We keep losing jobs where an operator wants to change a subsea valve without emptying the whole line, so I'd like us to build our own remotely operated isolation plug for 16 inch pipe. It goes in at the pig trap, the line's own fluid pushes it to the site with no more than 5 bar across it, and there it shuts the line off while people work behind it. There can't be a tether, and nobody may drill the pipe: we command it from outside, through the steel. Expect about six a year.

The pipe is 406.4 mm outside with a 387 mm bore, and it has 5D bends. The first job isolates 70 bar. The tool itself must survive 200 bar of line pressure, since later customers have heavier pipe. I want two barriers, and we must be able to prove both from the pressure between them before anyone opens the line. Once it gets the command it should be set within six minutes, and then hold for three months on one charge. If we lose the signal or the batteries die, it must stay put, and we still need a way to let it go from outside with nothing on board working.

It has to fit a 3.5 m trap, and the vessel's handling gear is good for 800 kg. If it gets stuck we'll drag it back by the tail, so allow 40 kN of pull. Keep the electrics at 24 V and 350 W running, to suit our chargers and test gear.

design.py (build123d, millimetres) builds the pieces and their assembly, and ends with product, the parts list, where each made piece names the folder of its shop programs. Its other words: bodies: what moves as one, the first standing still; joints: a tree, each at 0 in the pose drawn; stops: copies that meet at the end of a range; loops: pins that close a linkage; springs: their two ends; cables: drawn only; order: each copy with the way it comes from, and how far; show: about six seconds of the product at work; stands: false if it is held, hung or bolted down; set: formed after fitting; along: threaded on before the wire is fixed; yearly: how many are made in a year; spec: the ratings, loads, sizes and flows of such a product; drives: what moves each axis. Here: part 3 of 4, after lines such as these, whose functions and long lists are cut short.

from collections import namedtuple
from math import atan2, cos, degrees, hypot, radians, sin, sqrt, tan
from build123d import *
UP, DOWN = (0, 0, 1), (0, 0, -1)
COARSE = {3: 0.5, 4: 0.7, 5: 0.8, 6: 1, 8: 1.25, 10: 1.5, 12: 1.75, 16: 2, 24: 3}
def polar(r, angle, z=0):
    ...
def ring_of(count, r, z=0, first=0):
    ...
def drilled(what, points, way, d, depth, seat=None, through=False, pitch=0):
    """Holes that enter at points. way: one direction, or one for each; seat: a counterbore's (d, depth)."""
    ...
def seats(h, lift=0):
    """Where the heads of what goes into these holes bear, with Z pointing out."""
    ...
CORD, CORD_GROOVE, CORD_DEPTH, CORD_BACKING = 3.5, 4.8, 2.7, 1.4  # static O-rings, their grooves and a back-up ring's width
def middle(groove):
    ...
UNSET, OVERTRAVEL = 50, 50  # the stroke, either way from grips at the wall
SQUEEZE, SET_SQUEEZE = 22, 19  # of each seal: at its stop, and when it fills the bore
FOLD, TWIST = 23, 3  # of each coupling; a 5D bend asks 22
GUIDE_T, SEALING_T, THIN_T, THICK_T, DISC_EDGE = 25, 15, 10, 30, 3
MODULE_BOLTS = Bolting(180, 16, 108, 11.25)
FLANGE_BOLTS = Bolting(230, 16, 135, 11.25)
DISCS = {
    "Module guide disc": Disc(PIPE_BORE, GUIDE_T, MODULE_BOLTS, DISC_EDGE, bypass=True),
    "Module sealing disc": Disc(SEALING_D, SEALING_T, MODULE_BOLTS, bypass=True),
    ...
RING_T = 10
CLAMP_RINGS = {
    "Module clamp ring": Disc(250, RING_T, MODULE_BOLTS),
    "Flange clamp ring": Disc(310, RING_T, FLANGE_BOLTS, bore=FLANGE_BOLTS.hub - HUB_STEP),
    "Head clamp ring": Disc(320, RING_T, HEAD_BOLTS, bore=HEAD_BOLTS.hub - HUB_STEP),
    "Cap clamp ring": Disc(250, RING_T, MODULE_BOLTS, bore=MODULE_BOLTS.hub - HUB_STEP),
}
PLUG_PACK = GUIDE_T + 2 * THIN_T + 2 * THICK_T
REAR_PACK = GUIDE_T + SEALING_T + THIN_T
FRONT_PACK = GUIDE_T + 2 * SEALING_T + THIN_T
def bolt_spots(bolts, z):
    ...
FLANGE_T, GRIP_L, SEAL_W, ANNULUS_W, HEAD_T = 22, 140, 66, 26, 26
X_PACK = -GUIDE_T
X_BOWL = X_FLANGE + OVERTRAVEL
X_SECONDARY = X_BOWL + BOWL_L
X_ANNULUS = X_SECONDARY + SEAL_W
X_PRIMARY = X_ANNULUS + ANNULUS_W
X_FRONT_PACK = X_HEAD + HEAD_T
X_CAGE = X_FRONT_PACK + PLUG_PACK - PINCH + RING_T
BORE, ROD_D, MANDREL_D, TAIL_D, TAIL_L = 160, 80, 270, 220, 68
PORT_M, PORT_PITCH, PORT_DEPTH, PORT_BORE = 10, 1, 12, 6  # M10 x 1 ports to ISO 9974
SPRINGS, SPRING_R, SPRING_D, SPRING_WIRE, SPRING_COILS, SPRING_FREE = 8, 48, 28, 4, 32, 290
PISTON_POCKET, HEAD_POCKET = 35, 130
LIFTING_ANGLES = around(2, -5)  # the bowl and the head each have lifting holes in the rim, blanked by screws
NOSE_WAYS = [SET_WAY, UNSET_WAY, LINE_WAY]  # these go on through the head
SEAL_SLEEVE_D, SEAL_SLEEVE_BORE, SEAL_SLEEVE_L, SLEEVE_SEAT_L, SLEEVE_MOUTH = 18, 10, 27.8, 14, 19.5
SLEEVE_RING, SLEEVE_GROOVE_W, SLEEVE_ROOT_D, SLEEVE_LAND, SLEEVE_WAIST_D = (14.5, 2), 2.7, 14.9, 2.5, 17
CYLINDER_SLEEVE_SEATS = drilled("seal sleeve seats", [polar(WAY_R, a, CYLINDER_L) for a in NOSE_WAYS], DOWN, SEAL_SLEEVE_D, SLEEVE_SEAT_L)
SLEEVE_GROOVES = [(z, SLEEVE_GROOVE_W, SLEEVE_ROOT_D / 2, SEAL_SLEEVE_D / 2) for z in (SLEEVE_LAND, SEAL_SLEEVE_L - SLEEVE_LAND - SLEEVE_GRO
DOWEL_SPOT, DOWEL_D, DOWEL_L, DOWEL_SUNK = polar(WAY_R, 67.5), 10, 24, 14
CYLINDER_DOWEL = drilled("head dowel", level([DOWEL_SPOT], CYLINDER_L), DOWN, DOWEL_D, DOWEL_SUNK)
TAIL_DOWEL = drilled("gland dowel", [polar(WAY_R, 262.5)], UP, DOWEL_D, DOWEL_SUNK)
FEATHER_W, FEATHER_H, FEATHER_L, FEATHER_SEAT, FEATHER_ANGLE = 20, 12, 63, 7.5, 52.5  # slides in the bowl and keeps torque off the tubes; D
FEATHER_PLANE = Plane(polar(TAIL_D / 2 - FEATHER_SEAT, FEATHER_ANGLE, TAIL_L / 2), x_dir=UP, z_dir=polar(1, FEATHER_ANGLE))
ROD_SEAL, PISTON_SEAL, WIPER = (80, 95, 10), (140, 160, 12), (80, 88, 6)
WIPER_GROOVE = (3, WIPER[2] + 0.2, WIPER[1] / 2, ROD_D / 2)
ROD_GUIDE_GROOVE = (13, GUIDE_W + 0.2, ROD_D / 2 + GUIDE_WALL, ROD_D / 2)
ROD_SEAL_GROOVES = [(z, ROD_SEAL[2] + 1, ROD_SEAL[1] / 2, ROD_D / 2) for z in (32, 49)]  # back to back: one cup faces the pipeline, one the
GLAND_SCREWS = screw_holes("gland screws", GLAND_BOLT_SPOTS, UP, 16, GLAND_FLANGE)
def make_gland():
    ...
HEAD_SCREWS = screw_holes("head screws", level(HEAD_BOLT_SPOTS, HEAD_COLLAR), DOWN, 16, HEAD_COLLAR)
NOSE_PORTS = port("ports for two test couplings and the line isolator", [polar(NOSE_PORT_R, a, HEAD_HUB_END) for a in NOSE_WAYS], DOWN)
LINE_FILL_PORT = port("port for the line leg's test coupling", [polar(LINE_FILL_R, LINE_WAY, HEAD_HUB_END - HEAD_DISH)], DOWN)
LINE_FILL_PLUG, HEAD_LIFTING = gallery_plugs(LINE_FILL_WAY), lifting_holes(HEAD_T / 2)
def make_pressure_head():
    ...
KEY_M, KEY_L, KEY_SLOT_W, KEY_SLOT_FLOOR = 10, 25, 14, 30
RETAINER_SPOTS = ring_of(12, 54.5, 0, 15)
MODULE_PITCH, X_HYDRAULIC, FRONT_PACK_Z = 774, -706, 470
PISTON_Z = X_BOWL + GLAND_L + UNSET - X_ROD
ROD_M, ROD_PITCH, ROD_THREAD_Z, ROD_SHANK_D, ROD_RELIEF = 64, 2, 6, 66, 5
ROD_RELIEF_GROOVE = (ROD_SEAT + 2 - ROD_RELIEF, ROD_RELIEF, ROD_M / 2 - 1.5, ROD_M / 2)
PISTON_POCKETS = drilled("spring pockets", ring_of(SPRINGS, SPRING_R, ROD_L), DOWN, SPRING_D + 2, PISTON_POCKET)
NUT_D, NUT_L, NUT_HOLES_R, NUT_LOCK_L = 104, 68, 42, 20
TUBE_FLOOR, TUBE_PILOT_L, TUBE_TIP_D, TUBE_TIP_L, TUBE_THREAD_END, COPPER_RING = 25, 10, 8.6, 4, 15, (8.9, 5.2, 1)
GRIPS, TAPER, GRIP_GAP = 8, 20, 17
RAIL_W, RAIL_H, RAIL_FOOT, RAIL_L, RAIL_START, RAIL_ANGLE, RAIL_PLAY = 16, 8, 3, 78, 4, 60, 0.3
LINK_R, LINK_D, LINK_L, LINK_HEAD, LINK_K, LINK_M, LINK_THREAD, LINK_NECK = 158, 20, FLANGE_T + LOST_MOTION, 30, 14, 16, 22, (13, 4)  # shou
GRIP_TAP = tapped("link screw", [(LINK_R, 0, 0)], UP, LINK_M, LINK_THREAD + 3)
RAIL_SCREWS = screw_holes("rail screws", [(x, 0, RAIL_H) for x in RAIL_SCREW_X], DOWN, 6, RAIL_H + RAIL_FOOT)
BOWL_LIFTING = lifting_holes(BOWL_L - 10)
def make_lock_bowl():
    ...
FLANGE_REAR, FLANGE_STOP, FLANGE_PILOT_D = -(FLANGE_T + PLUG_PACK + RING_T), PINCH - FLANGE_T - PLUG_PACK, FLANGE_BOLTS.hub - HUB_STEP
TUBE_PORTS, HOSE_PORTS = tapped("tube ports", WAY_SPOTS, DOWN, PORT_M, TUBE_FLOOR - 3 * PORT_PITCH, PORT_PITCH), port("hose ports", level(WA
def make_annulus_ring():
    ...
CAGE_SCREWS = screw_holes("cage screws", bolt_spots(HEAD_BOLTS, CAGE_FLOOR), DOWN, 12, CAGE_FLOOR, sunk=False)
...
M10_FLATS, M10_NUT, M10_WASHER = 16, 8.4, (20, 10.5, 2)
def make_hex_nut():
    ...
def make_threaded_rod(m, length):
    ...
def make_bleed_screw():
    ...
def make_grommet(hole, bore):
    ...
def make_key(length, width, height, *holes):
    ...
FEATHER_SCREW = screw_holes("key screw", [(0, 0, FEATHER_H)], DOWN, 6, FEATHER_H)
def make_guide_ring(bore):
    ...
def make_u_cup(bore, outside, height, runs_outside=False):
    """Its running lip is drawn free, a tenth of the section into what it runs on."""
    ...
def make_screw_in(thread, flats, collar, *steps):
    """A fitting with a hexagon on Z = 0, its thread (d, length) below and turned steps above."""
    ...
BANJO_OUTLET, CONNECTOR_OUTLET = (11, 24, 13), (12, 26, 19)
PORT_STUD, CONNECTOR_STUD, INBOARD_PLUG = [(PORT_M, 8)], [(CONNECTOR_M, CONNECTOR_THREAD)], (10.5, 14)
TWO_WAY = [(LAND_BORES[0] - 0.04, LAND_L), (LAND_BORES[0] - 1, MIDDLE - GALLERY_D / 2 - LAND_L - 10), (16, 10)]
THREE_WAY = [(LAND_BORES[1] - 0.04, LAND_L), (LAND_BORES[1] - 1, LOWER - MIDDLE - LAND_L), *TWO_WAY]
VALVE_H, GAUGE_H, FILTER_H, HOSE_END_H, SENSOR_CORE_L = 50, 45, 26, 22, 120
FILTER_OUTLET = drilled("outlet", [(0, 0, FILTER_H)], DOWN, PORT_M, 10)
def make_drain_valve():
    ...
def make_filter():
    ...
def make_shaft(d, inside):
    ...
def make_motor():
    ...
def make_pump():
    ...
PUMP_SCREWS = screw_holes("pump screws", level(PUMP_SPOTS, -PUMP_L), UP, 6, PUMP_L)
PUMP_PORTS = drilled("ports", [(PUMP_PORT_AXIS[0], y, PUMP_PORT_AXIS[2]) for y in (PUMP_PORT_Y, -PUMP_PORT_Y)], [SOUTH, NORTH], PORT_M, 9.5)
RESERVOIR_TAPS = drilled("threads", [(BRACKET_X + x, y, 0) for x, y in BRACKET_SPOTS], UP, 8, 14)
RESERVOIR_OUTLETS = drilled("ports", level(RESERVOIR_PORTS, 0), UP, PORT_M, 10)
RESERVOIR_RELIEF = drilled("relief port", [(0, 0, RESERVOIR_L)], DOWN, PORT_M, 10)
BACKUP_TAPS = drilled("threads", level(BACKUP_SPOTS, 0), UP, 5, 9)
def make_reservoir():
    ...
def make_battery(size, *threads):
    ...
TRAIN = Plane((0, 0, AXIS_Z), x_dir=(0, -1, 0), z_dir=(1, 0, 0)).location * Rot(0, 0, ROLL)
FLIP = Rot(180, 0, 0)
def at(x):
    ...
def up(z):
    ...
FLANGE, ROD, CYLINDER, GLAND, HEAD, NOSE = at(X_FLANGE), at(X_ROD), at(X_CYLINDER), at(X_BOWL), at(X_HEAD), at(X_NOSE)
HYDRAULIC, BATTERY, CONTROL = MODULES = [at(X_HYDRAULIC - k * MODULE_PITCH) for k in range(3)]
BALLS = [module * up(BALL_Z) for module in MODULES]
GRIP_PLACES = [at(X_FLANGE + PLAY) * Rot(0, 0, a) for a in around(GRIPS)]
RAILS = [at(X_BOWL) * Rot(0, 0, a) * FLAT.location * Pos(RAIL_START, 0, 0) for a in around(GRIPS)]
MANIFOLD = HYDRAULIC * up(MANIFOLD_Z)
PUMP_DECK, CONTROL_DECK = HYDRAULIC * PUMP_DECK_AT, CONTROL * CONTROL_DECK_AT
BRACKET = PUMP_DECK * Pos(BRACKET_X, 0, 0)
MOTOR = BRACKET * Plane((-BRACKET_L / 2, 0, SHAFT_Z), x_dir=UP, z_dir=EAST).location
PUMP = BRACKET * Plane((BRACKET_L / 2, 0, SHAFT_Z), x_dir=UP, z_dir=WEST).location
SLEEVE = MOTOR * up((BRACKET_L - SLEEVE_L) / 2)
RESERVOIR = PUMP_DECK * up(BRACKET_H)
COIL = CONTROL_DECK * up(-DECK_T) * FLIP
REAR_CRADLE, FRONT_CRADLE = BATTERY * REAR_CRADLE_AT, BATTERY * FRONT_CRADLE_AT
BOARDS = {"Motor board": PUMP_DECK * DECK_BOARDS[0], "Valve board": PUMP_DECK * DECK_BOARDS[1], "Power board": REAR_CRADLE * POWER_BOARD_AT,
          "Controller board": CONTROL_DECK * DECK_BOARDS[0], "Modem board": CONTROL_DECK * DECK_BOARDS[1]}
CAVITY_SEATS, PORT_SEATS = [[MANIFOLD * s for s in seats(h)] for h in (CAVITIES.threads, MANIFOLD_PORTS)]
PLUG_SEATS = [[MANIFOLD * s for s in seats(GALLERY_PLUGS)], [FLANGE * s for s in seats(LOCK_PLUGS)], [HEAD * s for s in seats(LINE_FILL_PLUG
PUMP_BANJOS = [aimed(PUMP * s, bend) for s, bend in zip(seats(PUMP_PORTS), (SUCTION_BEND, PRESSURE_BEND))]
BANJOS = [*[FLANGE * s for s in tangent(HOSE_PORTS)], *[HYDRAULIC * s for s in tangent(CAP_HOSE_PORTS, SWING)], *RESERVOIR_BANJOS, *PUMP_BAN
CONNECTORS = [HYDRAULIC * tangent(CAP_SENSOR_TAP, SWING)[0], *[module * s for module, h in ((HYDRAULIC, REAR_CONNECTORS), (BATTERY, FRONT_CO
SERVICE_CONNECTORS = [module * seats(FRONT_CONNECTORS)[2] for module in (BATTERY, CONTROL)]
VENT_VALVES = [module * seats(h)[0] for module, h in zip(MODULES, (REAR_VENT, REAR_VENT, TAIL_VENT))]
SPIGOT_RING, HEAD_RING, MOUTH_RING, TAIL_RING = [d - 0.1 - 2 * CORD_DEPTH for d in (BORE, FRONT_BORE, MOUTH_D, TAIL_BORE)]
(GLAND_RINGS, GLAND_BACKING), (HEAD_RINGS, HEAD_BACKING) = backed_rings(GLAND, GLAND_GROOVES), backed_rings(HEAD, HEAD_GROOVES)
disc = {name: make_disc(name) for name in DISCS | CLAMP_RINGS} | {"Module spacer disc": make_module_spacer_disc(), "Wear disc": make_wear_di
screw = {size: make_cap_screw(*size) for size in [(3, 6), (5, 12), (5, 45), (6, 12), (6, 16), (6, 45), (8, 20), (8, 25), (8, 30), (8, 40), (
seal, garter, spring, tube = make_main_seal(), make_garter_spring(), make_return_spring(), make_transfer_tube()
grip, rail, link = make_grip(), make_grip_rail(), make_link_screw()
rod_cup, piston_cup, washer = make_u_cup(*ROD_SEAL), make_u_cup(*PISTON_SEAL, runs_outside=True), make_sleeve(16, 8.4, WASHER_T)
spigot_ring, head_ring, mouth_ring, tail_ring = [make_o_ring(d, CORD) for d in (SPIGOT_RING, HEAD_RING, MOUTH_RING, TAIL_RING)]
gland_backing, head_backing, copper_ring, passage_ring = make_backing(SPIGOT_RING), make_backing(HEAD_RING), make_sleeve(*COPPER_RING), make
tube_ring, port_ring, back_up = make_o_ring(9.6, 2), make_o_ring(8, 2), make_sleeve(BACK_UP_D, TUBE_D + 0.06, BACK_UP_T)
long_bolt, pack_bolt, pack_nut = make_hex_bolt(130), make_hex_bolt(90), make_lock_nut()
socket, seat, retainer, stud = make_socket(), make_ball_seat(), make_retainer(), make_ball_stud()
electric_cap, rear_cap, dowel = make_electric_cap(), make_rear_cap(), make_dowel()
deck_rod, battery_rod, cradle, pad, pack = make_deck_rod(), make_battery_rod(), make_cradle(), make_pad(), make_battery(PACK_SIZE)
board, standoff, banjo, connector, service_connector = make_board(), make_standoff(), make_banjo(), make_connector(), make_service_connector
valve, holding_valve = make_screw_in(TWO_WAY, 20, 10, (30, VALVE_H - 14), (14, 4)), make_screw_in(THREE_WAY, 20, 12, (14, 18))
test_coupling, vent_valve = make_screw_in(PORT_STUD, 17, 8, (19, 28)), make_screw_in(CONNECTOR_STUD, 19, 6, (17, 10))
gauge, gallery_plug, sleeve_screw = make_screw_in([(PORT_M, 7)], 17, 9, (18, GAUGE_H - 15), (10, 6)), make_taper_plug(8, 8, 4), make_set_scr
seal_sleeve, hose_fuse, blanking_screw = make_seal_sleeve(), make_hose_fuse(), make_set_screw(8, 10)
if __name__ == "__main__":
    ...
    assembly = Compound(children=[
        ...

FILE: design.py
        *[CYLINDER * s * seal_sleeve for s in seats(CYLINDER_SLEEVE_SEATS, -SLEEVE_SEAT_L)],  # Seal sleeve
        *[CYLINDER * s * up(middle(g)) * passage_ring for s in seats(CYLINDER_SLEEVE_SEATS, -SLEEVE_SEAT_L) for g in SLEEVE_GROOVES],  # Passage O-ring
        *[CYLINDER * seats(h, -DOWEL_SUNK)[0] * dowel for h in (CYLINDER_DOWEL, TAIL_DOWEL)],  # Dowel
        CYLINDER * FEATHER_PLANE.location * make_key(FEATHER_L, FEATHER_W, FEATHER_H, FEATHER_SCREW),  # Feather key-1
        CYLINDER * FEATHER_PLANE.location * seats(FEATHER_SCREW)[0] * screw[6, 12],  # Key screw-1
        GLAND * make_gland(),  # Gland-1
        *[GLAND * s * screw[16, 30] for s in seats(GLAND_SCREWS)],  # Gland screw
        GLAND * up(middle(ROD_SEAL_GROOVES[0]) + ROD_SEAL[2] / 2) * FLIP * rod_cup,  # Rod seal-1
        GLAND * up(middle(ROD_SEAL_GROOVES[1]) - ROD_SEAL[2] / 2) * rod_cup,  # Rod seal-2
        GLAND * up(WIPER_GROOVE[0] + WIPER_GROOVE[1]) * FLIP * make_u_cup(*WIPER),  # Wiper-1
        GLAND * up(ROD_GUIDE_GROOVE[0] + 0.1) * make_guide_ring(ROD_D + 0.06),  # Rod guide ring-1
        *[place * spigot_ring for place in GLAND_RINGS],  # Spigot O-ring
        *[place * gland_backing for place in GLAND_BACKING],  # Spigot back-up ring
        *[place * head_ring for place in HEAD_RINGS],  # Head O-ring
        *[place * head_backing for place in HEAD_BACKING],  # Head back-up ring
        *[ROD * Pos(x, y, z - PISTON_POCKET) * spring for x, y, z in PISTON_POCKETS.points],  # Return spring
        HEAD * make_pressure_head(),  # Pressure head-1
        *[HEAD * s * screw[16, 50] for s in seats(HEAD_SCREWS)],  # Head screw
        *[HEAD * s * test_coupling for s in [*seats(NOSE_PORTS)[:2], *seats(LINE_FILL_PORT)]],  # Test coupling
        HEAD * seats(NOSE_PORTS)[2] * make_screw_in(PORT_STUD, 21, 8, (25, 68)),  # Line isolator-1
        *[at(x) * seal for x in (X_PRIMARY, X_SECONDARY)],  # Main seal
        *[at(x) * end * garter for x in (X_PRIMARY, X_SECONDARY) for end in (up(0), up(SEAL_W) * FLIP)],  # Garter spring
        at(X_ANNULUS) * make_annulus_ring(),  # Annulus ring-1
        at(X_BOWL) * make_lock_bowl(),  # Lock bowl-1
        *[place * s * blanking_screw for place, h, sunk in ((HEAD, HEAD_LIFTING, 0.5), (at(X_BOWL), BOWL_LIFTING, 4)) for s in seats(h, -sunk)],  # Blanking screw
        *[place * rail for place in RAILS],  # Grip rail

        *[place * s * screw[6, 16] for place in RAILS for s in seats(RAIL_SCREWS)],  # Rail screw
        *[place * grip for place in GRIP_PLACES],  # Grip
        *[place * seats(GRIP_TAP)[0] * link for place in GRIP_PLACES],  # Link screw
        at(X_PACK) * disc["Flange guide disc"],  # Flange guide disc-1
        at(X_PACK + THICK_T) * disc["Flange spacer disc"],  # Flange spacer disc-1
        *[at(X_PACK + 2 * THICK_T + k * THIN_T) * disc["Flange sealing disc"] for k in range(2)],  # Flange sealing disc
        at(X_PACK + PLUG_PACK - GUIDE_T) * disc["Wear disc"],  # Wear disc-1
        FLANGE * up(FLANGE_STOP - RING_T) * disc["Flange clamp ring"],  # Flange clamp ring-1
        *[FLANGE * Pos(*p) * FLIP * long_bolt for p in bolt_spots(FLANGE_BOLTS, FLANGE_STOP - RING_T)],  # Flange pack bolt
        *[at(X_FRONT_PACK + k * THIN_T) * disc["Head sealing disc"] for k in range(2)],  # Head sealing disc
        at(X_FRONT_PACK + 2 * THIN_T) * disc["Head guide disc"],  # Head guide disc-1
        at(X_FRONT_PACK + PLUG_PACK - 2 * THICK_T) * disc["Head spacer disc"],  # Head spacer disc-1
        at(X_FRONT_PACK + PLUG_PACK - THICK_T) * disc["Head end disc"],  # Head end disc-1
        at(X_CAGE - RING_T) * disc["Head clamp ring"],  # Head clamp ring-1
        at(X_CAGE) * make_cage(),  # Cage-1
        *[at(X_CAGE) * s * screw[12, 130] for s in seats(CAGE_SCREWS)],  # Cage screw
        at(X_CAGE) * make_strainer(),  # Strainer-1
        NOSE * make_nose_plate(),  # Nose plate-1
        *[NOSE * s * screw[8, 20] for s in seats(PLATE_SCREWS)],  # Nose plate screw
        NOSE * make_nose(),  # Nose-1
        *[NOSE * s * washer for s in seats(NOSE_SCREWS)],  # Nose washer
        *[NOSE * s * screw[8, 40] for s in seats(NOSE_SCREWS, WASHER_T)],  # Nose screw
        *[ball * socket for ball in BALLS],  # Socket
        *[ball * s * screw[10, 25] for ball in BALLS for s in seats(SOCKET_SCREWS)],  # Socket screw
        *[ball * Rot(0, turn, 0) * seat for ball in BALLS for turn in (0, 180)],  # Ball seat
        *[ball * stud for ball in BALLS],  # Ball stud
        *[ball * retainer for ball in BALLS],  # Retainer
        *[ball * s * screw[6, 16] for ball in BALLS for s in seats(RETAINER_SCREWS)],  # Retainer screw
        *[ball * seats(KEY_TAP)[0] * screw[KEY_M, KEY_L] for ball in BALLS],  # Roll key
        *[module * seats(CROSS_HOLE)[0] * screw[16, 70] for module in MODULES],  # Cross bolt
        HYDRAULIC * make_long_housing(),  # Long housing-1
        BATTERY * make_short_housing(),  # Short housing-1
        CONTROL * make_control_housing(),  # Control housing-1
        HYDRAULIC * make_hydraulic_cap(),  # Hydraulic cap-1
        *[module * electric_cap for module in (BATTERY, CONTROL)],  # Electric cap
        *[module * up(middle(g)) * mouth_ring for module in MODULES for g in CAP_GROOVES],  # Front cap O-ring
        *[module * s * screw[10, 25] for module in MODULES for s in seats(CAP_SCREWS)],  # Front cap screw
        *[module * rear_cap for module in (HYDRAULIC, BATTERY)],  # Rear cap
        CONTROL * make_tail_cap(),  # Tail cap-1
        *[module * up(middle(g)) * tail_ring for module in MODULES for g in REAR_GROOVES],  # Rear cap O-ring
        *[module * s * screw[8, 25] for module in MODULES for s in seats(REAR_CAP_SCREWS)],  # Rear cap screw
        *[place * vent_valve for place in VENT_VALVES],  # Housing vent
        CONTROL * up(-CAP_T - BUMPER_T) * make_bumper(),  # Bumper-1
        *[CONTROL * up(-CAP_T - BUMPER_T) * s * washer for s in seats(BUMPER_SCREWS)],  # Bumper washer
        *[CONTROL * up(-CAP_T - BUMPER_T) * s * screw[8, 25] for s in seats(BUMPER_SCREWS, WASHER_T)],  # Bumper screw
        *[module * up(z) * disc["Module guide disc"] for module in MODULES for z in (0, FRONT_PACK_Z)],  # Module guide disc
        *[module * up(GUIDE_T + z) * disc["Module sealing disc"] for module in MODULES for z in (0, FRONT_PACK_Z, FRONT_PACK_Z + SEALING_T)],  # Module sealing disc
        *[module * up(REAR_PACK - THIN_T) * disc["Module spacer disc"] for module in MODULES],  # Module spacer disc
        *[module * up(FRONT_PACK_Z + FRONT_PACK - THIN_T) * disc["Module support disc"] for module in MODULES],  # Module support disc
        *[module * up(-RING_T) * disc["Module clamp ring"] for module in MODULES],  # Module clamp ring
        *[module * up(CAP_STOP) * disc["Cap clamp ring"] for module in MODULES],  # Cap clamp ring
        *[module * Pos(*p) * FLIP * pack_bolt for module in MODULES for p in bolt_spots(MODULE_BOLTS, -RING_T)],  # Rear pack bolt
        *[module * Pos(*p) * pack_nut for module in MODULES for p in bolt_spots(MODULE_BOLTS, NUT_SEAT_Z)],  # Pack nut
        *[module * Pos(*p) * pack_bolt for module in MODULES for p in bolt_spots(MODULE_BOLTS, CAP_STOP + RING_T)],  # Front pack bolt
        *[HYDRAULIC * s * hose_fuse for s in seats(CAP_FUSE_TAPS, FUSE_L + 0.5 - FUSE_FLOOR)],  # Hose fuse
        HYDRAULIC * seats(CAP_SERVICE_PORTS)[0] * make_screw_in(PORT_STUD, 17, 8, (24, 36)),  # Inlet strainer-1
        HYDRAULIC * seats(CAP_SERVICE_PORTS)[1] * make_bleed_screw(),  # Bleed screw-1
        *[place * banjo for place in BANJOS],  # Banjo
        *[place * connector for place in CONNECTORS],  # Connector
        *[place * service_connector for place in SERVICE_CONNECTORS],  # Service connector
        MANIFOLD * make_manifold(),  # Manifold-1
        *[HYDRAULIC * s * port_ring for s in seats(CAP_WAYS_REAR, 0.75)],  # Manifold O-ring
        *[MANIFOLD * s * screw[10, 70] for s in seats(MANIFOLD_SCREWS)],  # Manifold screw
        *[place * gallery_plug for places in PLUG_SEATS for place in places],  # Gallery plug
        *[place * valve for place in CAVITY_SEATS[:5]],  # Solenoid valve
        CAVITY_SEATS[5] * make_screw_in(TWO_WAY, 20, 12, (14, 18)),  # Relief valve-1
        CAVITY_SEATS[6] * make_screw_in(TWO_WAY, 20, 12),  # Check valve-1
        CAVITY_SEATS[7] * make_drain_valve(),  # Pilot drain valve-1
        CAVITY_SEATS[8] * make_screw_in(THREE_WAY, 20, 12, (18, 14)),  # Trip valve-1
        CAVITY_SEATS[9] * holding_valve,  # Set holding valve-1
        CAVITY_SEATS[10] * holding_valve,  # Unset holding valve-1
        CAVITY_SEATS[11] * holding_valve,  # Unset relief valve-1
        MANIFOLD * seats(OVERFLOW_PORT)[0] * make_screw_in(PORT_STUD, 17, 4, (92, 84)),  # Overflow bladder-1
        *[place * gauge for place in PORT_SEATS[:5]],  # Pressure transducer
        PORT_SEATS[5] * make_filter(),  # Pressure filter-1
        PORT_SEATS[6] * make_screw_in([(PORT_M, 7)], 14, 6, (11, HOSE_END_H - 6)),  # Hose end-1
        *[module * s * deck_rod for module in (HYDRAULIC, CONTROL) for s in seats(CHASSIS_TAPS)],  # Deck rod
        PUMP_DECK * make_pump_deck(),  # Pump deck-1
        CONTROL_DECK * make_control_deck(),  # Control deck-1
        CONTROL_DECK * seats(CONTROL_DECK_WAY)[0] * make_grommet(CONTROL_DECK_WAY.d, 5),  # Lead grommet-1
        *[PUMP_DECK * s * screw[8, 20] for s in seats(DECK_ROD_HOLES)],  # Deck screw
        *[CONTROL_DECK * up(-DECK_T) * FLIP * s * screw[8, 20] for s in seats(DECK_ROD_HOLES)],  # Deck screw
        BRACKET * make_pump_bracket(),  # Pump bracket-1
        MOTOR * make_motor(),  # Motor-1
        MOTOR * make_shaft(MOTOR_SHAFT, 59.9),  # Motor shaft-1
        *[BRACKET * s * screw[5, 45] for s in seats(BRACKET_MOTOR_SCREWS)],  # Motor screw
        SLEEVE * make_shaft_sleeve(),  # Shaft sleeve-1
        *[SLEEVE * s * up(d / 2 - SHAFT_FLAT + 6 - SLEEVE_D / 2) * sleeve_screw for s, d in zip(seats(SLEEVE_TAPS), (MOTOR_SHAFT, PUMP_SHAFT))],  # Sleeve screw
        PUMP * make_pump(),  # Pump-1
        PUMP * make_shaft(PUMP_SHAFT, 29.9),  # Pump shaft-1
        *[PUMP * s * screw[6, 45] for s in seats(PUMP_SCREWS)],  # Pump screw
        RESERVOIR * make_reservoir(),  # Reservoir-1
        RESERVOIR * seats(RESERVOIR_RELIEF)[0] * make_screw_in(PORT_STUD, 14, 6, (13, 12)),  # Tank relief valve-1
        *[PUMP_DECK * s * screw[8, 100] for s in seats(PUMP_DECK_BOLTS)],  # Reservoir screw
        *[place * cradle for place in (FRONT_CRADLE, REAR_CRADLE)],  # Cradle
        *[BATTERY * s * battery_rod for s in seats(CHASSIS_TAPS, CRADLE_T)],  # Battery rod
        *[place * Pos(x, 0, CRADLE_POCKET - CRADLE_T - PAD_T) * pad for place in (FRONT_CRADLE, REAR_CRADLE) for x in (-PACK_X, PACK_X)],  # Pad
        *[BATTERY * Pos(x, 0, CRADLE_Z + CRADLE_T - CRADLE_POCKET + PAD_SQUEEZED) * pack for x in (-PACK_X, PACK_X)],  # Battery pack
        *[REAR_CRADLE * s * washer for s in seats(CRADLE_ROD_HOLES)],  # Cradle washer
        *[REAR_CRADLE * s * screw[8, 30] for s in seats(CRADLE_ROD_HOLES, WASHER_T)],  # Cradle screw
        COIL * make_coil_core(),  # Coil core-1
        COIL * make_bobbin(),  # Bobbin-1
        COIL * up(BOBBIN_BAY[0]) * make_sleeve(WINDING_D, 2 * BOBBIN_BAY[2], BOBBIN_BAY[1]),  # Winding-1
        COIL * make_coil_shell(),  # Coil shell-1
        COIL * up(CORE_L) * make_core_nut(),  # Core nut-1
        COIL * up(CORE_L + CORE_NUT_L) * make_threaded_rod(10, CORE_SCREW_L),  # Core screw-1
        CONTROL_DECK * make_sleeve(*M10_WASHER),  # Core washer-1
        CONTROL_DECK * up(M10_WASHER[2]) * make_hex_nut(),  # Deck nut-1
        CONTROL_DECK * Pos(BACKUP_X, 0, 0) * make_battery(BACKUP_SIZE, BACKUP_TAPS),  # Emergency battery-1
        *[CONTROL_DECK * s * screw[5, 12] for s in seats(CONTROL_DECK_BACKUP)],  # Battery screw
        BOARDS["Motor board"] * board,  # Motor board-1
        BOARDS["Valve board"] * board,  # Valve board-1
        BOARDS["Power board"] * board,  # Power board-1
        BOARDS["Controller board"] * board,  # Controller board-1
        BOARDS["Modem board"] * board,  # Modem board-1
        *[place * Pos(x, y, -STANDOFF_L) * standoff for place in BOARDS.values() for x, y in BOARD_SPOTS],  # Standoff
        *[place * s * screw[3, 6] for place in BOARDS.values() for s in seats(BOARD_HOLES)],  # Board screw
    ])

# ---------------------------------------------------------------- the product


def numbered(name, count, block=0):
    return [f"{name}-{block * count + k + 1}" for k in range(count)]


def spot(place, point=(0, 0, 0)):
    return [round(v, 3) for v in moved(place, point)]


def way(place, direction=UP):
    return [round(v, 5) for v in (Vector(moved(place, direction)) - place.position).normalized()]


def made(name, material, finish, **more):
    return {name: {"folder": name.lower().replace(" ", "_"), "material": material, "finish": finish, **more}}


def thread(male, d, pitch, start, end):
    return {"male": male, "d": d, "pitch": pitch, "from": list(start), "to": list(end)}


def stud_thread(d, pitch, length):
    return [thread(True, d, pitch, (0, 0, 0), (0, 0, -length))]


def rod_thread(length, stud):
    return [thread(True, 8, COARSE[8], (0, 0, ROD_NECK[0]), (0, 0, -stud)), *hole_threads(rod_tap(length))]


def hole_threads(*patterns):
    return [thread(False, h.d, h.pitch or COARSE[h.d], p, Vector(p) + Vector(w) * h.depth) for h in patterns for p, w in zip(h.points, h.ways)]


def unit(name, material, finish, grams, threads=None):
    return {"bought": name, "material": material, "finish": finish, "grams": grams, **({"threads": threads} if threads else {})}


def fasteners(finish, sizes):
    return {name: {"bought": size, "finish": finish} for name, size in sizes.items()}


def o_ring(bore, cord):
    return {"bought": f"ORING {round(bore, 1):g}x{cord:g}", "material": "rubber NBR"}


ALLOY, STAINLESS, ALUMINIUM, BRONZE = "alloy steel 42CrMo4", "stainless steel 316", "aluminium 6061-T6", "phosphor bronze"
URETHANE = "TPU"  # cast polyurethane: 80 to 85 Shore A in the discs, harder in nose and bumper
YELLOW, DARK, SLATE, BRIGHT = "#d6d21c plastic", "#1d222b paint", "#39414d paint", "stainless steel"
MOTOR_NAME, PUMP_NAME = "DC gear motor 24 V 300 W, 1000 rpm, 2.3 N m", "micro piston pump 0.3 cm3, 400 bar"
SENSOR_NAME = "subsea linear position sensor, 100 mm stroke, 24 V, 4 to 20 mA"
PIECES = {
    **made("Actuator flange", ALLOY, SLATE, threads=hole_threads(TUBE_PORTS)),
    **made("Piston rod", "stainless steel 420", "chrome", threads=[thread(True, ROD_M, ROD_PITCH, (0, 0, ROD_THREAD_Z), (0, 0, ROD_RELIEF_GROOVE[0]))]),
    **made("Rod nut", ALLOY, "nickel", threads=[thread(False, ROD_M, ROD_PITCH, (0, 0, 0), (0, 0, NUT_L))]),
    **made("Transfer tube", STAINLESS, BRIGHT, threads=[thread(True, PORT_M, PORT_PITCH, (0, 0, TUBE_TIP_L), (0, 0, TUBE_THREAD_END))]),
    **made("Cylinder", ALLOY, "nickel"), **made("Gland", ALLOY, "nickel"), **made("Pressure head", ALLOY, SLATE), **made("Return spring", "spring steel", "blackened steel"),
    **made("Main seal", "rubber NBR", "black rubber"),  # hydrogenated nitrile
    **made("Annulus ring", ALLOY, SLATE), **made("Lock bowl", ALLOY, SLATE),
    **made("Grip rail", BRONZE, "bronze"), **made("Grip", "case-hardening steel 16MnCr5", "blackened steel"),
    **{k: v for name in DISCS for k, v in made(name, URETHANE, YELLOW).items()},
    **{k: v for name in CLAMP_RINGS for k, v in made(name, STAINLESS, SLATE).items()},
    **made("Cage", STAINLESS, SLATE), **made("Strainer", STAINLESS, BRIGHT), **made("Nose plate", STAINLESS, DARK), **made("Nose", URETHANE, "#585c64 plastic"),
    **made("Socket", STAINLESS, BRIGHT), **made("Ball seat", BRONZE, "bronze"), **made("Ball stud", "stainless steel 420", "chrome"), **made("Retainer", STAINLESS, BRIGHT),
    **made("Long housing", ALLOY, DARK), **made("Short housing", ALLOY, DARK),  # the foundry quenches and tempers them to 650 MPa yield
    **made("Control housing", STAINLESS, DARK),  # the nitrogen-alloyed, non-magnetic casting grade, which lets the 22 Hz field through
    **made("Hydraulic cap", ALLOY, SLATE, threads=hole_threads(CHASSIS_TAPS)), **made("Electric cap", ALLOY, SLATE, threads=hole_threads(CHASSIS_TAPS)),
    **made("Rear cap", ALLOY, SLATE), **made("Tail cap", STAINLESS, SLATE), **made("Bumper", URETHANE, "#26282c plastic"),
    **made("Manifold", STAINLESS, BRIGHT), **made("Pump bracket", ALUMINIUM, "aluminium"), **made("Shaft sleeve", "stainless steel 303", BRIGHT),
    **made("Deck rod", "stainless steel 303", BRIGHT, threads=rod_thread(*DECK_ROD)), **made("Battery rod", "stainless steel 303", BRIGHT, threads=rod_thread(*BATTERY_ROD)),
    **made("Pump deck", "aluminium 5052-H32", "aluminium"), **made("Control deck", "aluminium 5052-H32", "aluminium"),
    **made("Cradle", "acetal (POM)", "white plastic"), **made("Pad", "foam", "black foam"),
    **made("Coil core", "electrical steel M270-35A", "steel"),
    **made("Bobbin", "acetal (POM)", "white plastic"), **made("Coil shell", "acetal (POM)", "black plastic"),
    **{k: v for name in SOCKETS for k, v in made(name, "FR4", "green").items()},
    **made("Seal sleeve", STAINLESS, BRIGHT), **made("Core nut", "stainless steel 303", BRIGHT),
    # All screws go in with thread-locker. These are class 10.9 under zinc flake:
    **fasteners("zinc steel", {
        "Gland screw": "ISO4762 M16x30", "Head screw": "ISO4762 M16x50", "Socket screw": "ISO4762 M10x25", "Retainer screw": "ISO4762 M6x16", "Roll key": "ISO4762 M10x25",
        "Cross bolt": "ISO4762 M16x70", "Manifold screw": "ISO4762 M10x70", "Rail screw": "ISO4762 M6x16"}),
    # and these are A4-80:
    **fasteners(BRIGHT, {
        "Nut lock screw": "ISO4026 M8x20", "Blanking screw": "ISO4026 M8x10", "Key screw": "ISO4762 M6x12", "Dowel": "ISO2338 10x24", "Flange pack bolt": "ISO4017 M12x130", "Cage screw": "ISO4762 M12x130",
        "Nose plate screw": "ISO4762 M8x20", "Nose washer": "ISO7089 M8", "Nose screw": "ISO4762 M8x40", "Front cap screw": "ISO4762 M10x25", "Rear cap screw": "ISO4762 M8x25",
        "Bumper washer": "ISO7089 M8", "Bumper screw": "ISO4762 M8x25", "Rear pack bolt": "ISO4017 M12x90", "Pack nut": "ISO7040 M12", "Front pack bolt": "ISO4017 M12x90",
        "Deck screw": "ISO4762 M8x20", "Motor screw": "ISO4762 M5x45", "Sleeve screw": "ISO4026 M5x6", "Pump screw": "ISO4762 M6x45", "Reservoir screw": "ISO4762 M8x100",
        "Cradle washer": "ISO7089 M8", "Cradle screw": "ISO4762 M8x30", "Battery screw": "ISO4762 M5x12", "Board screw": "ISO4762 M3x6",
        "Core screw": f"ROD M10x{CORE_SCREW_L}", "Core washer": "ISO7089 M10", "Deck nut": "ISO4032 M10"}),
    "Spigot O-ring": o_ring(SPIGOT_RING, CORD), "Head O-ring": o_ring(HEAD_RING, CORD), "Front cap O-ring": o_ring(MOUTH_RING, CORD), "Rear cap O-ring": o_ring(TAIL_RING, CORD),
    "Tube O-ring": o_ring(9.6, 2), "Manifold O-ring": o_ring(8, 2), "Passage O-ring": o_ring(*SLEEVE_RING),  # all are 90 Shore A
    "Rod key": unit("parallel key DIN6885 A 8 x 7 x 22, steel C45", "steel C45", "steel", 8.9),
    "Feather key": unit("parallel key DIN6885 C 20 x 12 x 63 with a hole for an M6 screw, stainless", STAINLESS, BRIGHT, 105),
    "Back-up ring": unit("back-up ring 10 x 13.2 x 1.2, PTFE", "PTFE", "white plastic", 0.15),
    **{name: unit(f"back-up ring {bore:g} x {bore + 2 * CORD_DEPTH:g} x {CORD_BACKING:g}, scarf cut, PTFE", "PTFE", "white plastic", 4) | {"flexible": True}
       for name, bore in (("Spigot back-up ring", SPIGOT_RING), ("Head back-up ring", HEAD_RING))},
    "Copper ring": unit("sealing ring DIN7603 A 5 x 9 x 1, copper", "copper", "copper", 0.4),
    "Passage plug": unit("screw plug DIN906 M18x1.5, stainless, hexagon socket 8", STAINLESS, BRIGHT, 18, stud_thread(18, 1.5, 10)),
    "Link screw": unit("shoulder screw 20 x 30, M16, ISO 7379, 10.9, zinc flake", "alloy steel 10.9", "zinc steel", 178, [thread(True, LINK_M, COARSE[LINK_M], (0, 0, -LINK_NECK[1]), (0, 0, -LINK_THREAD))]),
    "Standoff": unit("brass board spacer M3 x 8 with a stud of 6", "brass", "brass", 1.78, [thread(True, 3, 0.5, (0, 0, -0.75), (0, 0, -6)), thread(False, 3, 0.5, (0, 0, 8), (0, 0, 2))]),
    "Gallery plug": unit("screw plug DIN906 M8x1, stainless, hexagon socket 4", STAINLESS, BRIGHT, 2.5, stud_thread(8, 1, 8)),
    "Lead grommet": unit("rubber grommet for an 8 mm hole, 8 x 5, 6 mm panel", "rubber NBR", "black rubber", 0.5),
    "Rod seal": unit("U-cup rod seal 80 x 95 x 10, 400 bar", "urethane rubber", "blue", 20),
    "Piston seal": unit("U-cup piston seal 140 x 160 x 12, 400 bar", "urethane rubber", "blue", 55),
    "Wiper": unit("rod wiper seal 80 x 88 x 6", "urethane rubber", "blue", 6),
    "Rod guide ring": unit("split guide ring 80 x 83 x 15, bronze-filled PTFE", "PTFE", "brown", 17) | {"flexible": True},
    "Piston guide ring": unit("split guide ring 157 x 160 x 15, bronze-filled PTFE", "PTFE", "brown", 34) | {"flexible": True},
    "Garter spring": unit("garter spring 326 x 17, close wound, stainless wire 2.5, on a core of steel segments, in a nitrile jacket", "stainless spring steel 301", "black rubber", 1700),
    "Stroke sensor": unit(SENSOR_NAME, STAINLESS, BRIGHT, 230, stud_thread(18, 1.5, 12)),
    "Sensor core": unit(SENSOR_NAME, STAINLESS, BRIGHT, 28, stud_thread(5, 0.8, 8)),
    "Line isolator": unit("piston gauge isolator M10x1, 15 cm3, filled to 4, with a sintered inlet filter, stainless, 400 bar", STAINLESS, BRIGHT, 170, stud_thread(PORT_M, PORT_PITCH, 8)),
    "Test coupling": unit("self-sealing test coupling M10x1 with a screw cap, stainless, 630 bar", STAINLESS, BRIGHT, 70, stud_thread(PORT_M, PORT_PITCH, 8)),
    "Bleed screw": unit("screw plug DIN908 M10x1 with a captive seal, stainless, hexagon socket 5", STAINLESS, BRIGHT, 7.5, stud_thread(PORT_M, PORT_PITCH, 8)),
    "Inlet strainer": unit("screw-in sintered strainer M10x1, 40 micron, 27 cm2, stainless, bears 210 bar across", STAINLESS, BRIGHT, 70, stud_thread(PORT_M, PORT_PITCH, 8)),
    "Hose fuse": unit("hose burst valve insert M10x1, shuts at 5 l/min toward the manifold, 400 bar", "steel", "zinc steel", 6, stud_thread(PORT_M, PORT_PITCH, FUSE_L)),
    "Housing vent": unit("subsea relief valve and test port M14x1.5, opens outward at 1 bar, tight to 300 bar from outside", STAINLESS, BRIGHT, 40, stud_thread(CONNECTOR_M, CONNECTOR_PITCH, CONNECTOR_THREAD)),
    "Banjo": unit("banjo hose end M10x1 with bonded seals, DN3, 400 bar", STAINLESS, BRIGHT, 45, stud_thread(PORT_M, PORT_PITCH, 8)),
    "Hose end": unit("straight hose end M10x1, DN3, 400 bar", STAINLESS, BRIGHT, 20, stud_thread(PORT_M, PORT_PITCH, 7)),
    "Connector": unit("subsea bulkhead connector M14x1.5 with keyed right-angle plug and keyed inboard plug, 4 poles, 20 A, 300 bar", STAINLESS, "black rubber", 80, stud_thread(CONNECTOR_M, CONNECTOR_PITCH, CONNECTOR_THREAD)),
    "Service connector": unit("subsea bulkhead connector M14x1.5 with shorting plug and keyed inboard plug, 4 poles, 20 A, 300 bar", STAINLESS, "black rubber", 70, stud_thread(CONNECTOR_M, CONNECTOR_PITCH, CONNECTOR_THREAD)),
    "Solenoid valve": unit("cartridge solenoid poppet valve 2/2, M16x1.5, closed at rest and tight both ways, 24 V 12 W, 400 bar", "steel", "black plastic", 240, stud_thread(16, 1.5, 10)),
    "Check valve": unit("cartridge check valve M16x1.5, leak-free, 3 mm seat, 400 bar", "steel", "zinc steel", 60, stud_thread(16, 1.5, 10)),
    "Pilot drain valve": unit("cartridge start-up bleed valve M16x1.5, hexagon socket 8, open at rest, shuts leak-free at 0.2 l/min, opens again under 2 bar, 400 bar", "steel", "zinc steel", 45, stud_thread(16, 1.5, 10)),
    "Trip valve": unit("cartridge shear-pin valve M16x1.5, differential, made to order, armed by 15 bar over its reference port, then opens for good once that falls under 2 bar, bears 200 bar the other way unarmed", STAINLESS, BRIGHT, 105, stud_thread(16, 1.5, 10)),
    "Lock valve": unit("cartridge counterbalance valve M16x1.5, leak-free, balanced against back pressure, relieves at 380 bar, pilot ratio 10, screened 0.6 mm orifice", STAINLESS, BRIGHT, 110, stud_thread(16, 1.5, 10)),
    "Set holding valve": unit("cartridge counterbalance valve M16x1.5, leak-free, relieves at 380 bar, pilot ratio 10", "steel", "zinc steel", 110, stud_thread(16, 1.5, 10)),
    "Unset holding valve": unit("cartridge balanced poppet valve M16x1.5, leak-free, closed at rest, opened by a pilot over 230 bar, 400 bar", "steel", "zinc steel", 110, stud_thread(16, 1.5, 10)),
    "Unset relief valve": unit("cartridge relief valve M16x1.5, leak-free, set to 240 bar, third port blind", "steel", "zinc steel", 110, stud_thread(16, 1.5, 10)),
    "Tank relief valve": unit("screw-in relief valve M10x1, opens at 4 bar, 5 l/min", "brass", "brass", 22, stud_thread(PORT_M, PORT_PITCH, 8)),
    "Overflow bladder": unit("bladder reservoir in an aluminium can, 0.5 l, 6 bar, M10x1, empty", "aluminium", "blue paint", 190, stud_thread(PORT_M, PORT_PITCH, 8)),
    "Relief valve": unit("cartridge relief valve M16x1.5, set to 350 bar", "steel", "zinc steel", 100, stud_thread(16, 1.5, 10)),
    "Pressure transducer": unit("pressure transducer M10x1, 0 to 400 bar, 24 V, 4 to 20 mA", STAINLESS, BRIGHT, 60, stud_thread(PORT_M, PORT_PITCH, 7)),
    "Pressure filter": unit("in-line pressure filter M10x1, 10 micron, with a 6 bar bypass, 400 bar", STAINLESS, BRIGHT, 55, [*stud_thread(PORT_M, PORT_PITCH, 7), *hole_threads(FILTER_OUTLET._replace(pitch=PORT_PITCH))]),
    "Motor": unit(MOTOR_NAME, "steel", "black paint", 2100, hole_threads(drilled("", MOTOR_SPOTS, DOWN, 5, 12))),
    "Motor shaft": unit(MOTOR_NAME, "steel", "steel", 70),
    "Pump": unit(PUMP_NAME, "steel", "zinc steel", 750, hole_threads(PUMP_PORTS._replace(pitch=PORT_PITCH))), "Pump shaft": unit(PUMP_NAME, "steel", "steel", 30),
    "Reservoir": unit("bladder reservoir in a fluted aluminium can, 2.1 l, 6 bar, filled to 0.5 l with the plug unset", "aluminium", "blue paint", 1450,
                      hole_threads(RESERVOIR_TAPS, *[h._replace(pitch=PORT_PITCH) for h in (RESERVOIR_OUTLETS, RESERVOIR_RELIEF)])),
    "Battery pack": unit("lithium-ion battery pack 7S, 24 V 18 Ah, 20 A, with protection board, thermistor and keyed plug", "ABS", "blue plastic", 3300),
    "Emergency battery": unit("lithium-ion battery pack 7S, 24 V 3 Ah, with protection board, thermistor and keyed plug", "ABS", "blue plastic", 550, hole_threads(BACKUP_TAPS)),
    "Winding": unit("enamelled copper wire 1.4 mm, 1070 turns, 2.4 ohm, 0.17 H", "copper", "copper", 3000),  # 23 ohm at 22 Hz
}

# What moves as one. The actuator flange with its rod and the first socket stands still.


def rear_discs(k):
    return [f"Module spacer disc-{k + 1}", f"Module sealing disc-{3 * k + 1}", f"Module guide disc-{2 * k + 1}", f"Module clamp ring-{k + 1}"]


def front_discs(k):
    return [f"Module guide disc-{2 * k + 2}", f"Module sealing disc-{3 * k + 2}", f"Module sealing disc-{3 * k + 3}", f"Module support disc-{k + 1}", f"Cap clamp ring-{k + 1}"]


def put(copies, direction, travel, **more):
    return {"put": [copies] if isinstance(copies, str) else copies, "from": direction, "travel": travel, **more}


def each(copies, places, travel):
    return [put(copy, way(place), travel) for copy, place in zip(copies, places)]


def group(name, first, steps, direction, travel):
    return [{"group": name, "steps": [{"put": [first]}, *steps]}, put("@" + name, direction, travel)]


def copies_in(steps):
    return [copy for step in steps for copy in (copies_in(step["steps"]) if "group" in step else step["put"]) if copy[0] != "@"]


AHEAD, BEHIND = [1, 0, 0], [-1, 0, 0]
SIDEWAYS = way(TRAIN, NORTH)


def ball_joint(k):
    return [put(f"Socket-{k + 1}", BEHIND, 110), put(numbered("Socket screw", 4, k), BEHIND, 120), put(f"Ball seat-{2 * k + 1}", BEHIND, 70), put(f"Ball stud-{k + 1}", BEHIND, 80),
            put(f"Ball seat-{2 * k + 2}", BEHIND, 110), put(f"Retainer-{k + 1}", BEHIND, 90), put(numbered("Retainer screw", len(RETAINER_SPOTS), k), BEHIND, 90), put(f"Roll key-{k + 1}", SIDEWAYS, 40)]


def board_steps(name, k):
    side = way(BOARDS[name])
    return [put(numbered("Standoff", 4, k), side, 20), put(name + "-1", side, 30), put(numbered("Board screw", 4, k), side, 20)]


def module_steps(k, housing, cap, chassis, rear_cap_steps):
    nuts = [{"put": numbered("Pack nut", 8, 2 * k + half), "path": [[20, 0, 0], [200 * v for v in way(TRAIN, side)]]} for half, side in enumerate((NORTH, SOUTH))]
    return [{"put": [housing]}, *[put(disc, BEHIND, 90) for disc in rear_discs(k)], put(numbered("Rear pack bolt", 16, k), BEHIND, 100), *nuts,
            *group(f"chassis {k + 1}", cap, [put(numbered("Front cap O-ring", 2, k), BEHIND, 30), *chassis], AHEAD, 430), put(numbered("Front cap screw", 12, k), AHEAD, 40),
            *group(f"rear cap {k + 1}", rear_cap_steps[0], [put(numbered("Rear cap O-ring", 2, k), AHEAD, 30), put(f"Housing vent-{k + 1}", BEHIND, 30), *rear_cap_steps[1:]], BEHIND, 40), put(numbered("Rear cap screw", 8, k), BEHIND, 40),
            *[put(disc, AHEAD, 120) for disc in front_discs(k)], put(numbered("Front pack bolt", 16, k), AHEAD, 100)]


def plug_steps(k):
    """The gallery plugs of the manifold, the flange or the head."""
    first = sum(len(places) for places in PLUG_SEATS[:k])
    return each([f"Gallery plug-{first + n + 1}" for n in range(len(PLUG_SEATS[k]))], PLUG_SEATS[k], 40)


def blanking_steps(k):
    return [put(copy, way(TRAIN, polar(1, angle)), 30) for copy, angle in zip(numbered("Blanking screw", len(LIFTING_ANGLES), k), LIFTING_ANGLES)]


POWER_UNIT = [
    put("Shaft sleeve-1", way(MOTOR), 50), put("Pump bracket-1", way(MOTOR), 60), put(numbered("Motor screw", 4), way(MOTOR), 60),
    put(["Pump-1", "Pump shaft-1"], way(MOTOR), 40), put(numbered("Pump screw", 2), way(MOTOR), 60), put(numbered("Sleeve screw", 2), BEHIND, 60),
    *each(["Banjo-11", "Banjo-12"], PUMP_BANJOS, 20)]
HYDRAULIC_CHASSIS = [
    put(numbered("Manifold O-ring", len(CAP_WAY_SPOTS)), BEHIND, 20), put("Connector-1", AHEAD, 40),
    put([*numbered("Hose fuse", 2), "Inlet strainer-1", "Bleed screw-1"], AHEAD, 40), put(numbered("Banjo", 4, 1), AHEAD, 30),
    *group("manifold", "Manifold-1", [*plug_steps(0), put("Overflow bladder-1", AHEAD, 20),
                                      put("Check valve-1", BEHIND, 60), put(["Relief valve-1", "Trip valve-1", "Set holding valve-1", "Unset holding valve-1", "Unset relief valve-1"], BEHIND, 80),
                                      put("Pilot drain valve-1", BEHIND, 60), put("Hose end-1", BEHIND, 40), put(numbered("Pressure transducer", 5), BEHIND, 60), put("Pressure filter-1", BEHIND, 60), put("Banjo-13", BEHIND, 40),
                                      put(numbered("Solenoid valve", 5), BEHIND, 110)], BEHIND, 100),
    put(numbered("Manifold screw", 4), BEHIND, 120), put(numbered("Deck rod", 4), BEHIND, 30),
    *group("pump deck", "Pump deck-1", [*board_steps("Motor board", 0), *board_steps("Valve board", 1),
                                        {"group": "power unit", "steps": [{"put": ["Motor-1", "Motor shaft-1"]}, *POWER_UNIT]}, put("@power unit", BEHIND, 40),
                                        *group("reservoir", "Reservoir-1", [put(["Banjo-9", "Banjo-10"], AHEAD, 20), put("Tank relief valve-1", BEHIND, 20)], BEHIND, 40), put(numbered("Reservoir screw", 2), AHEAD, 110)], BEHIND, 30),
    put(numbered("Deck screw", 4), BEHIND, 30)]
BATTERY_CHASSIS = [
    put(["Connector-4", "Connector-5", "Service connector-1"], AHEAD, 40), put("Cradle-1", BEHIND, 30), put(numbered("Battery rod", 4), BEHIND, 40), put(numbered("Pad", 2), BEHIND, 200), put(numbered("Battery pack", 2), BEHIND, 200),
    put(numbered("Pad", 2, 1), BEHIND, 20), *group("rear cradle", "Cradle-2", board_steps("Power board", 2), BEHIND, 30), put(numbered("Cradle washer", 4), BEHIND, 20), put(numbered("Cradle screw", 4), BEHIND, 40)]
CONTROL_CHASSIS = [
    put(["Connector-8", "Connector-9", "Service connector-2"], AHEAD, 40), put(numbered("Deck rod", 4, 1), BEHIND, 30),
    *group("control deck", "Control deck-1", [
        put("Lead grommet-1", AHEAD, 20), *group("coil", "Bobbin-1", [{"put": ["Winding-1"], "in_place": "wound"}, put("Coil shell-1", AHEAD, 250), put("Coil core-1", BEHIND, 250)], BEHIND, 20),
        *group("core tie", "Core screw-1", [put("Core nut-1", BEHIND, 20)], BEHIND, CORE_SCREW_L), put("Core washer-1", AHEAD, 20), put("Deck nut-1", AHEAD, 20),
        put("Emergency battery-1", AHEAD, 20), put(numbered("Battery screw", 2), BEHIND, 20), *board_steps("Controller board", 3), *board_steps("Modem board", 4)], BEHIND, 80),
    put(numbered("Deck screw", 4, 1), BEHIND, 30)]
MODULE_STEPS = [
    [*module_steps(0, "Long housing-1", "Hydraulic cap-1", HYDRAULIC_CHASSIS, ["Rear cap-1", put(["Connector-2", "Connector-3"], BEHIND, 40)]), *ball_joint(1)],
    [*module_steps(1, "Short housing-1", "Electric cap-1", BATTERY_CHASSIS, ["Rear cap-2", put(["Connector-6", "Connector-7"], BEHIND, 40)]), *ball_joint(2)],
    [*module_steps(2, "Control housing-1", "Electric cap-2", CONTROL_CHASSIS, ["Tail cap-1"]), put("Bumper-1", BEHIND, 30), put(numbered("Bumper washer", 4), BEHIND, 30), put(numbered("Bumper screw", 4), BEHIND, 40)]]
SLEEVE_STEPS = [step for k in range(len(NOSE_WAYS)) for step in group(f"sleeve {k + 1}", f"Seal sleeve-{k + 1}", [put(f"Passage O-ring-{2 * k + 1}", BEHIND, 15), put(f"Passage O-ring-{2 * k + 2}", AHEAD, 15)], AHEAD, 30)]
CYLINDER_STEPS = [put(numbered("Back-up ring", 4), BEHIND, 20), put(numbered("Tube O-ring", 4), BEHIND, 20), put(numbered("Back-up ring", 4, 1), BEHIND, 20),
                  put(["Passage plug-1", "Dowel-1"], AHEAD, 30), *SLEEVE_STEPS, put("Dowel-2", BEHIND, 30),
                  *each(["Feather key-1", "Key screw-1"], [CYLINDER * FEATHER_PLANE.location] * 2, 40)]
HEAD_STEPS = [*group("head", "Pressure head-1", [put(numbered("Head back-up ring", 2), BEHIND, 40), put(numbered("Head O-ring", 2), BEHIND, 40), *plug_steps(2), *blanking_steps(0),
                                                 put(numbered("Test coupling", 3), AHEAD, 60), put("Line isolator-1", AHEAD, 20)], AHEAD, 150),
              put(numbered("Head screw", 12), AHEAD, 200)]
SEAL_STEPS = [group(f"seal {k + 1}", f"Main seal-{k + 1}", [put(f"Garter spring-{2 * k + 1}", BEHIND, 20), put(f"Garter spring-{2 * k + 2}", AHEAD, 20)], BEHIND, 420) for k in range(2)]
RAIL_STEPS = [*blanking_steps(1), *[step for k, place in enumerate(RAILS) for step in (put(f"Grip rail-{k + 1}", way(place), 20), put(numbered("Rail screw", 2, k), way(place), 30))]]
BOWL_STEPS = group("bowl", "Lock bowl-1", [*RAIL_STEPS, *[put(f"Grip-{k + 1}", way(place, EAST), 170) for k, place in enumerate(RAILS)]], BEHIND, 280)
GLAND_STEPS = [*group("gland", "Gland-1", [put(numbered("Rod seal", 2), AHEAD, 50), put("Rod guide ring-1", BEHIND, 40), put("Wiper-1", BEHIND, 20),
                                           put(numbered("Spigot back-up ring", 2), AHEAD, 50), put(numbered("Spigot O-ring", 2), AHEAD, 50)], BEHIND, 230),
               put(numbered("Gland screw", 12), BEHIND, 50)]
NOSE_STEPS = [*[put(disc, AHEAD, 170) for disc in ("Head sealing disc-1", "Head sealing disc-2", "Head guide disc-1", "Head spacer disc-1", "Head end disc-1", "Head clamp ring-1", "Cage-1")],
              put(numbered("Cage screw", 12), AHEAD, 230), put("Strainer-1", AHEAD, 100), put("Nose plate-1", AHEAD, 20), put(numbered("Nose plate screw", 4), AHEAD, 30),
              put("Nose-1", AHEAD, 30), put(numbered("Nose washer", 8), AHEAD, 150), put(numbered("Nose screw", 8), AHEAD, 190)]
ORDER = [
    {"put": ["Cylinder-1"]}, *CYLINDER_STEPS,
    *group("piston", "Piston rod-1", [put("Piston seal-1", BEHIND, 30), put("Piston guide ring-1", AHEAD, 50), put("Piston seal-2", AHEAD, 30)], AHEAD, 420),
    put(numbered("Return spring", SPRINGS), AHEAD, 130), *HEAD_STEPS, *SEAL_STEPS[0], put("Annulus ring-1", BEHIND, 360), *SEAL_STEPS[1], *BOWL_STEPS, *GLAND_STEPS,
    put("Rod key-1", way(ROD, EAST), 20), *group("flange", "Actuator flange-1", [*plug_steps(1), put("Lock valve-1", BEHIND, 60), put(numbered("Copper ring", 4), AHEAD, 30), put(numbered("Transfer tube", 4), AHEAD, 30)], BEHIND, 250),
    put("Rod nut-1", BEHIND, 120), put("Nut lock screw-1", BEHIND, 120),
    put(numbered("Link screw", GRIPS), BEHIND, 70),
    *[put(disc, BEHIND, 160) for disc in ("Wear disc-1", "Flange sealing disc-2", "Flange sealing disc-1", "Flange spacer disc-1", "Flange guide disc-1", "Flange clamp ring-1")],
    put(numbered("Flange pack bolt", 16), BEHIND, 140),
    put(["Stroke sensor-1", "Sensor core-1"], BEHIND, 200),  # the core is screwed into the gland first, and the body over it
    put(numbered("Banjo", 4), BEHIND, 20), *NOSE_STEPS, *ball_joint(0),
    *[step for k, steps in enumerate(MODULE_STEPS) for step in ({"group": f"module {k + 1}", "steps": steps}, put(f"@module {k + 1}", BEHIND, 50), put(f"Cross bolt-{k + 1}", SIDEWAYS, 240))]]

PUMP_ROTOR = ["Motor shaft-1", "Pump shaft-1", "Shaft sleeve-1", *numbered("Sleeve screw", 2)]
MODULE_NAMES = ["hydraulic module", "battery module", "control module"]
BODIES = {
    "flange": ["Actuator flange-1"],
    "head": ["Cylinder-1", "Sensor core-1", "Main seal-1", "Garter spring-2", *copies_in([*CYLINDER_STEPS, *HEAD_STEPS, *GLAND_STEPS, *NOSE_STEPS])],
    "annulus": ["Annulus ring-1", "Garter spring-1", "Garter spring-4"],  # these two springs ride in the seals' ends that lie on the ring
    "bowl": ["Lock bowl-1", "Main seal-2", "Garter spring-3", *copies_in(RAIL_STEPS)],
    **{f"grip {k + 1}": [f"Grip-{k + 1}", f"Link screw-{k + 1}"] for k in range(GRIPS)},
    **{name: [f"Ball stud-{k + 1}", f"Cross bolt-{k + 1}", *[c for c in copies_in(MODULE_STEPS[k]) if c not in PUMP_ROTOR and "stud" not in c]] for k, name in enumerate(MODULE_NAMES)},
    "pump rotor": PUMP_ROTOR,
}
ALONG_RAIL = 1 / cos(radians(TAPER))
SEALS_FREE, SEALS_SET = [dict.fromkeys(("primary seal", "secondary seal"), squeeze) for squeeze in (0, SET_SQUEEZE)]
JOINTS = [
    {"name": "set", "type": "slide", "on": "flange", "moves": "head", "at": spot(ROD, (0, 0, PISTON_Z)), "axis": BEHIND, "range": [-UNSET, OVERTRAVEL], "after": SEALS_FREE},
    {"name": "primary seal", "type": "slide", "on": "head", "moves": "annulus", "at": spot(at(X_ANNULUS)), "axis": AHEAD, "range": [0, SQUEEZE], "holds_by": "load"},
    {"name": "secondary seal", "type": "slide", "on": "annulus", "moves": "bowl", "at": spot(at(X_SECONDARY)), "axis": AHEAD, "range": [0, SQUEEZE], "after": {"primary seal": SQUEEZE}, "holds_by": "load"},
    *[{"name": f"grip {k + 1}", "type": "slide", "on": "bowl", "moves": f"grip {k + 1}", "at": spot(place, (RAIL_L / 2, 0, 0)), "axis": way(place, EAST), "range": [-UNSET * ALONG_RAIL, OVERTRAVEL * ALONG_RAIL]}
      for k, place in enumerate(RAILS)],
    *[{"name": f"coupling {k + 1}", "type": "ball", "on": ["flange", *MODULE_NAMES][k], "moves": MODULE_NAMES[k], "at": spot(ball), "axis": BEHIND,
       "range": {"tilt": [-FOLD, FOLD], "lean": [-FOLD, FOLD], "turn": [-TWIST, TWIST]}, "holds_by": "load"} for k, ball in enumerate(BALLS)],  # the pipe steers them
    {"name": "pump", "type": "hinge", "on": MODULE_NAMES[0], "moves": "pump rotor", "at": spot(MOTOR), "axis": way(MOTOR)},
]


def cable(d, finish, corners):
    """Straight runs between corners (body, point), bent at each as gently as the runs allow."""
    points = [Vector(p) for _, p in corners]
    runs = [b - a for a, b in zip(points, points[1:])]
    room = [run.length / (1 if k in (0, len(runs) - 1) else 2) - 0.2 for k, run in enumerate(runs)]
    through = [(corners[0][0], points[0], runs[0])]
    for k, (back, on) in enumerate(zip(runs, runs[1:])):
        reach = min(room[k], room[k + 1], BEND * d * tan(radians(back.get_angle(on) / 2)))
        through += [(corners[k + 1][0], points[k + 1] + run.normalized() * side * reach, run) for side, run in ((-1, back), (1, on))]
    through.append((corners[-1][0], points[-1], runs[-1]))
    return {"d": d, "finish": finish, "through": [[body, [round(v, 2) for v in p], [round(v, 4) for v in run.normalized()]] for body, p, run in through]}


def lead(d, finish, k, *points):
    return cable(d, finish, [(MODULE_NAMES[k], p) for p in points])


def on(place, *points):
    return [moved(place, p) for p in points]


def plugged(board, socket, rise, aside=0):
    """Down into a socket of a board from rise above it."""
    x, y = SOCKETS[board][socket]
    return on(BOARDS[board], *[(x + aside, y, z) for z in (rise, BOARD_T + 1)])


def inner_end(connector, straight, aside=0):
    return on(connector, *[(aside, 0, -CONNECTOR_THREAD - INBOARD_PLUG[1] - z) for z in (0, straight)])


def service_loop(connector, rise):
    """From a rear connector once round inside the neck: slack to draw the cap off and unplug it."""
    ends = inner_end(connector, rise)
    x, y, z = moved(TRAIN.inverse(), ends[1])
    return [*ends, *on(TRAIN, *ring_of(6, LOOP_R, z, degrees(atan2(y, x)))[1:])]


def wrap(d, k, rear, front, outlet):
    """Round coupling k from a fitting of the module behind it to one ahead, in a wide bow that is a tenth longer than a full fold asks."""
    ends = [on(place, (outlet[1], 0, outlet[2]), (outlet[1] + BOW_LEG, 0, outlet[2])) for place in (rear, front)]
    (x0, y0, z0), (x1, y1, z1) = [moved(TRAIN.inverse(), end[1]) for end in ends]
    start, turn = degrees(atan2(y0, x0)), degrees(atan2(y1, x1) - atan2(y0, x0)) % 360
    coil = on(TRAIN, *[polar(BOW_R[k], start + turn * t, z0 + (z1 - z0) * t) for t in (1 / 3, 2 / 3)])
    return cable(d, "black rubber", [*[(MODULE_NAMES[k], p) for p in (*ends[0], coil[0])], *[(["flange", *MODULE_NAMES][k], p) for p in (*coil[1:], *ends[1][::-1])]])


def along_reservoir(k, rise):
    return [*service_loop(CONNECTORS[1 + k], rise), *on(HYDRAULIC, *[polar(NECK_LANE, REAR_CONNECTOR_ANGLES[k], z) for z in (28, 215)])]


def round_deck(board, socket, lane, aside=0):
    """From the manifold's side of the pump deck, round its edge, into a socket."""
    x, y, _ = moved(PUMP_DECK.inverse() * BOARDS[board], (*SOCKETS[board][socket], 0))
    edge = lane.edge if y > 0 else -lane.edge
    return [*on(PUMP_DECK, (x + aside, edge, lane.under), (x + aside, edge, STANDOFF_L + lane.rise)), *plugged(board, socket, lane.rise)]


def manifold_lead(start, socket, lane):
    x, y, _ = moved(PUMP_DECK.inverse(), start)
    return lead(THIN, "grey plastic", 0, start, moved(PUMP_DECK, (x, y, lane.under)), *round_deck("Valve board", socket, lane))


def between_packs(y, connector, aside=0):
    return [*on(BATTERY, (0, y, CRADLE_Z - 45), (0, y, CAP_BACK + 15)), *inner_end(connector, 31, aside)[::-1]]


def banjo_hose(start, bend, end):
    return lead(POWER, "black rubber", 0, moved(start, BANJO_MOUTH), bend, moved(end, BANJO_MOUTH))


HOSE, POWER, SIGNAL, THIN, WIRE, BEND = 8, 6, 4, 3, 2, 8  # diameters, and the easiest bend in diameters
Lane = namedtuple("Lane", "under edge rise")
LOOP_R, VALVE_LANE, GAUGE_LANE, LINK_LANE = 38, Lane(-20.5, 111, 38), Lane(-17, 104, 24), Lane(-13.5, 107, 30)
BOW_R, BOW_LEG = (140, 125, 125), 45  # over each coupling: the radius that a bow reaches, and its straight run from each fitting
BANJO_MOUTH = (BANJO_OUTLET[1], 0, BANJO_OUTLET[2])
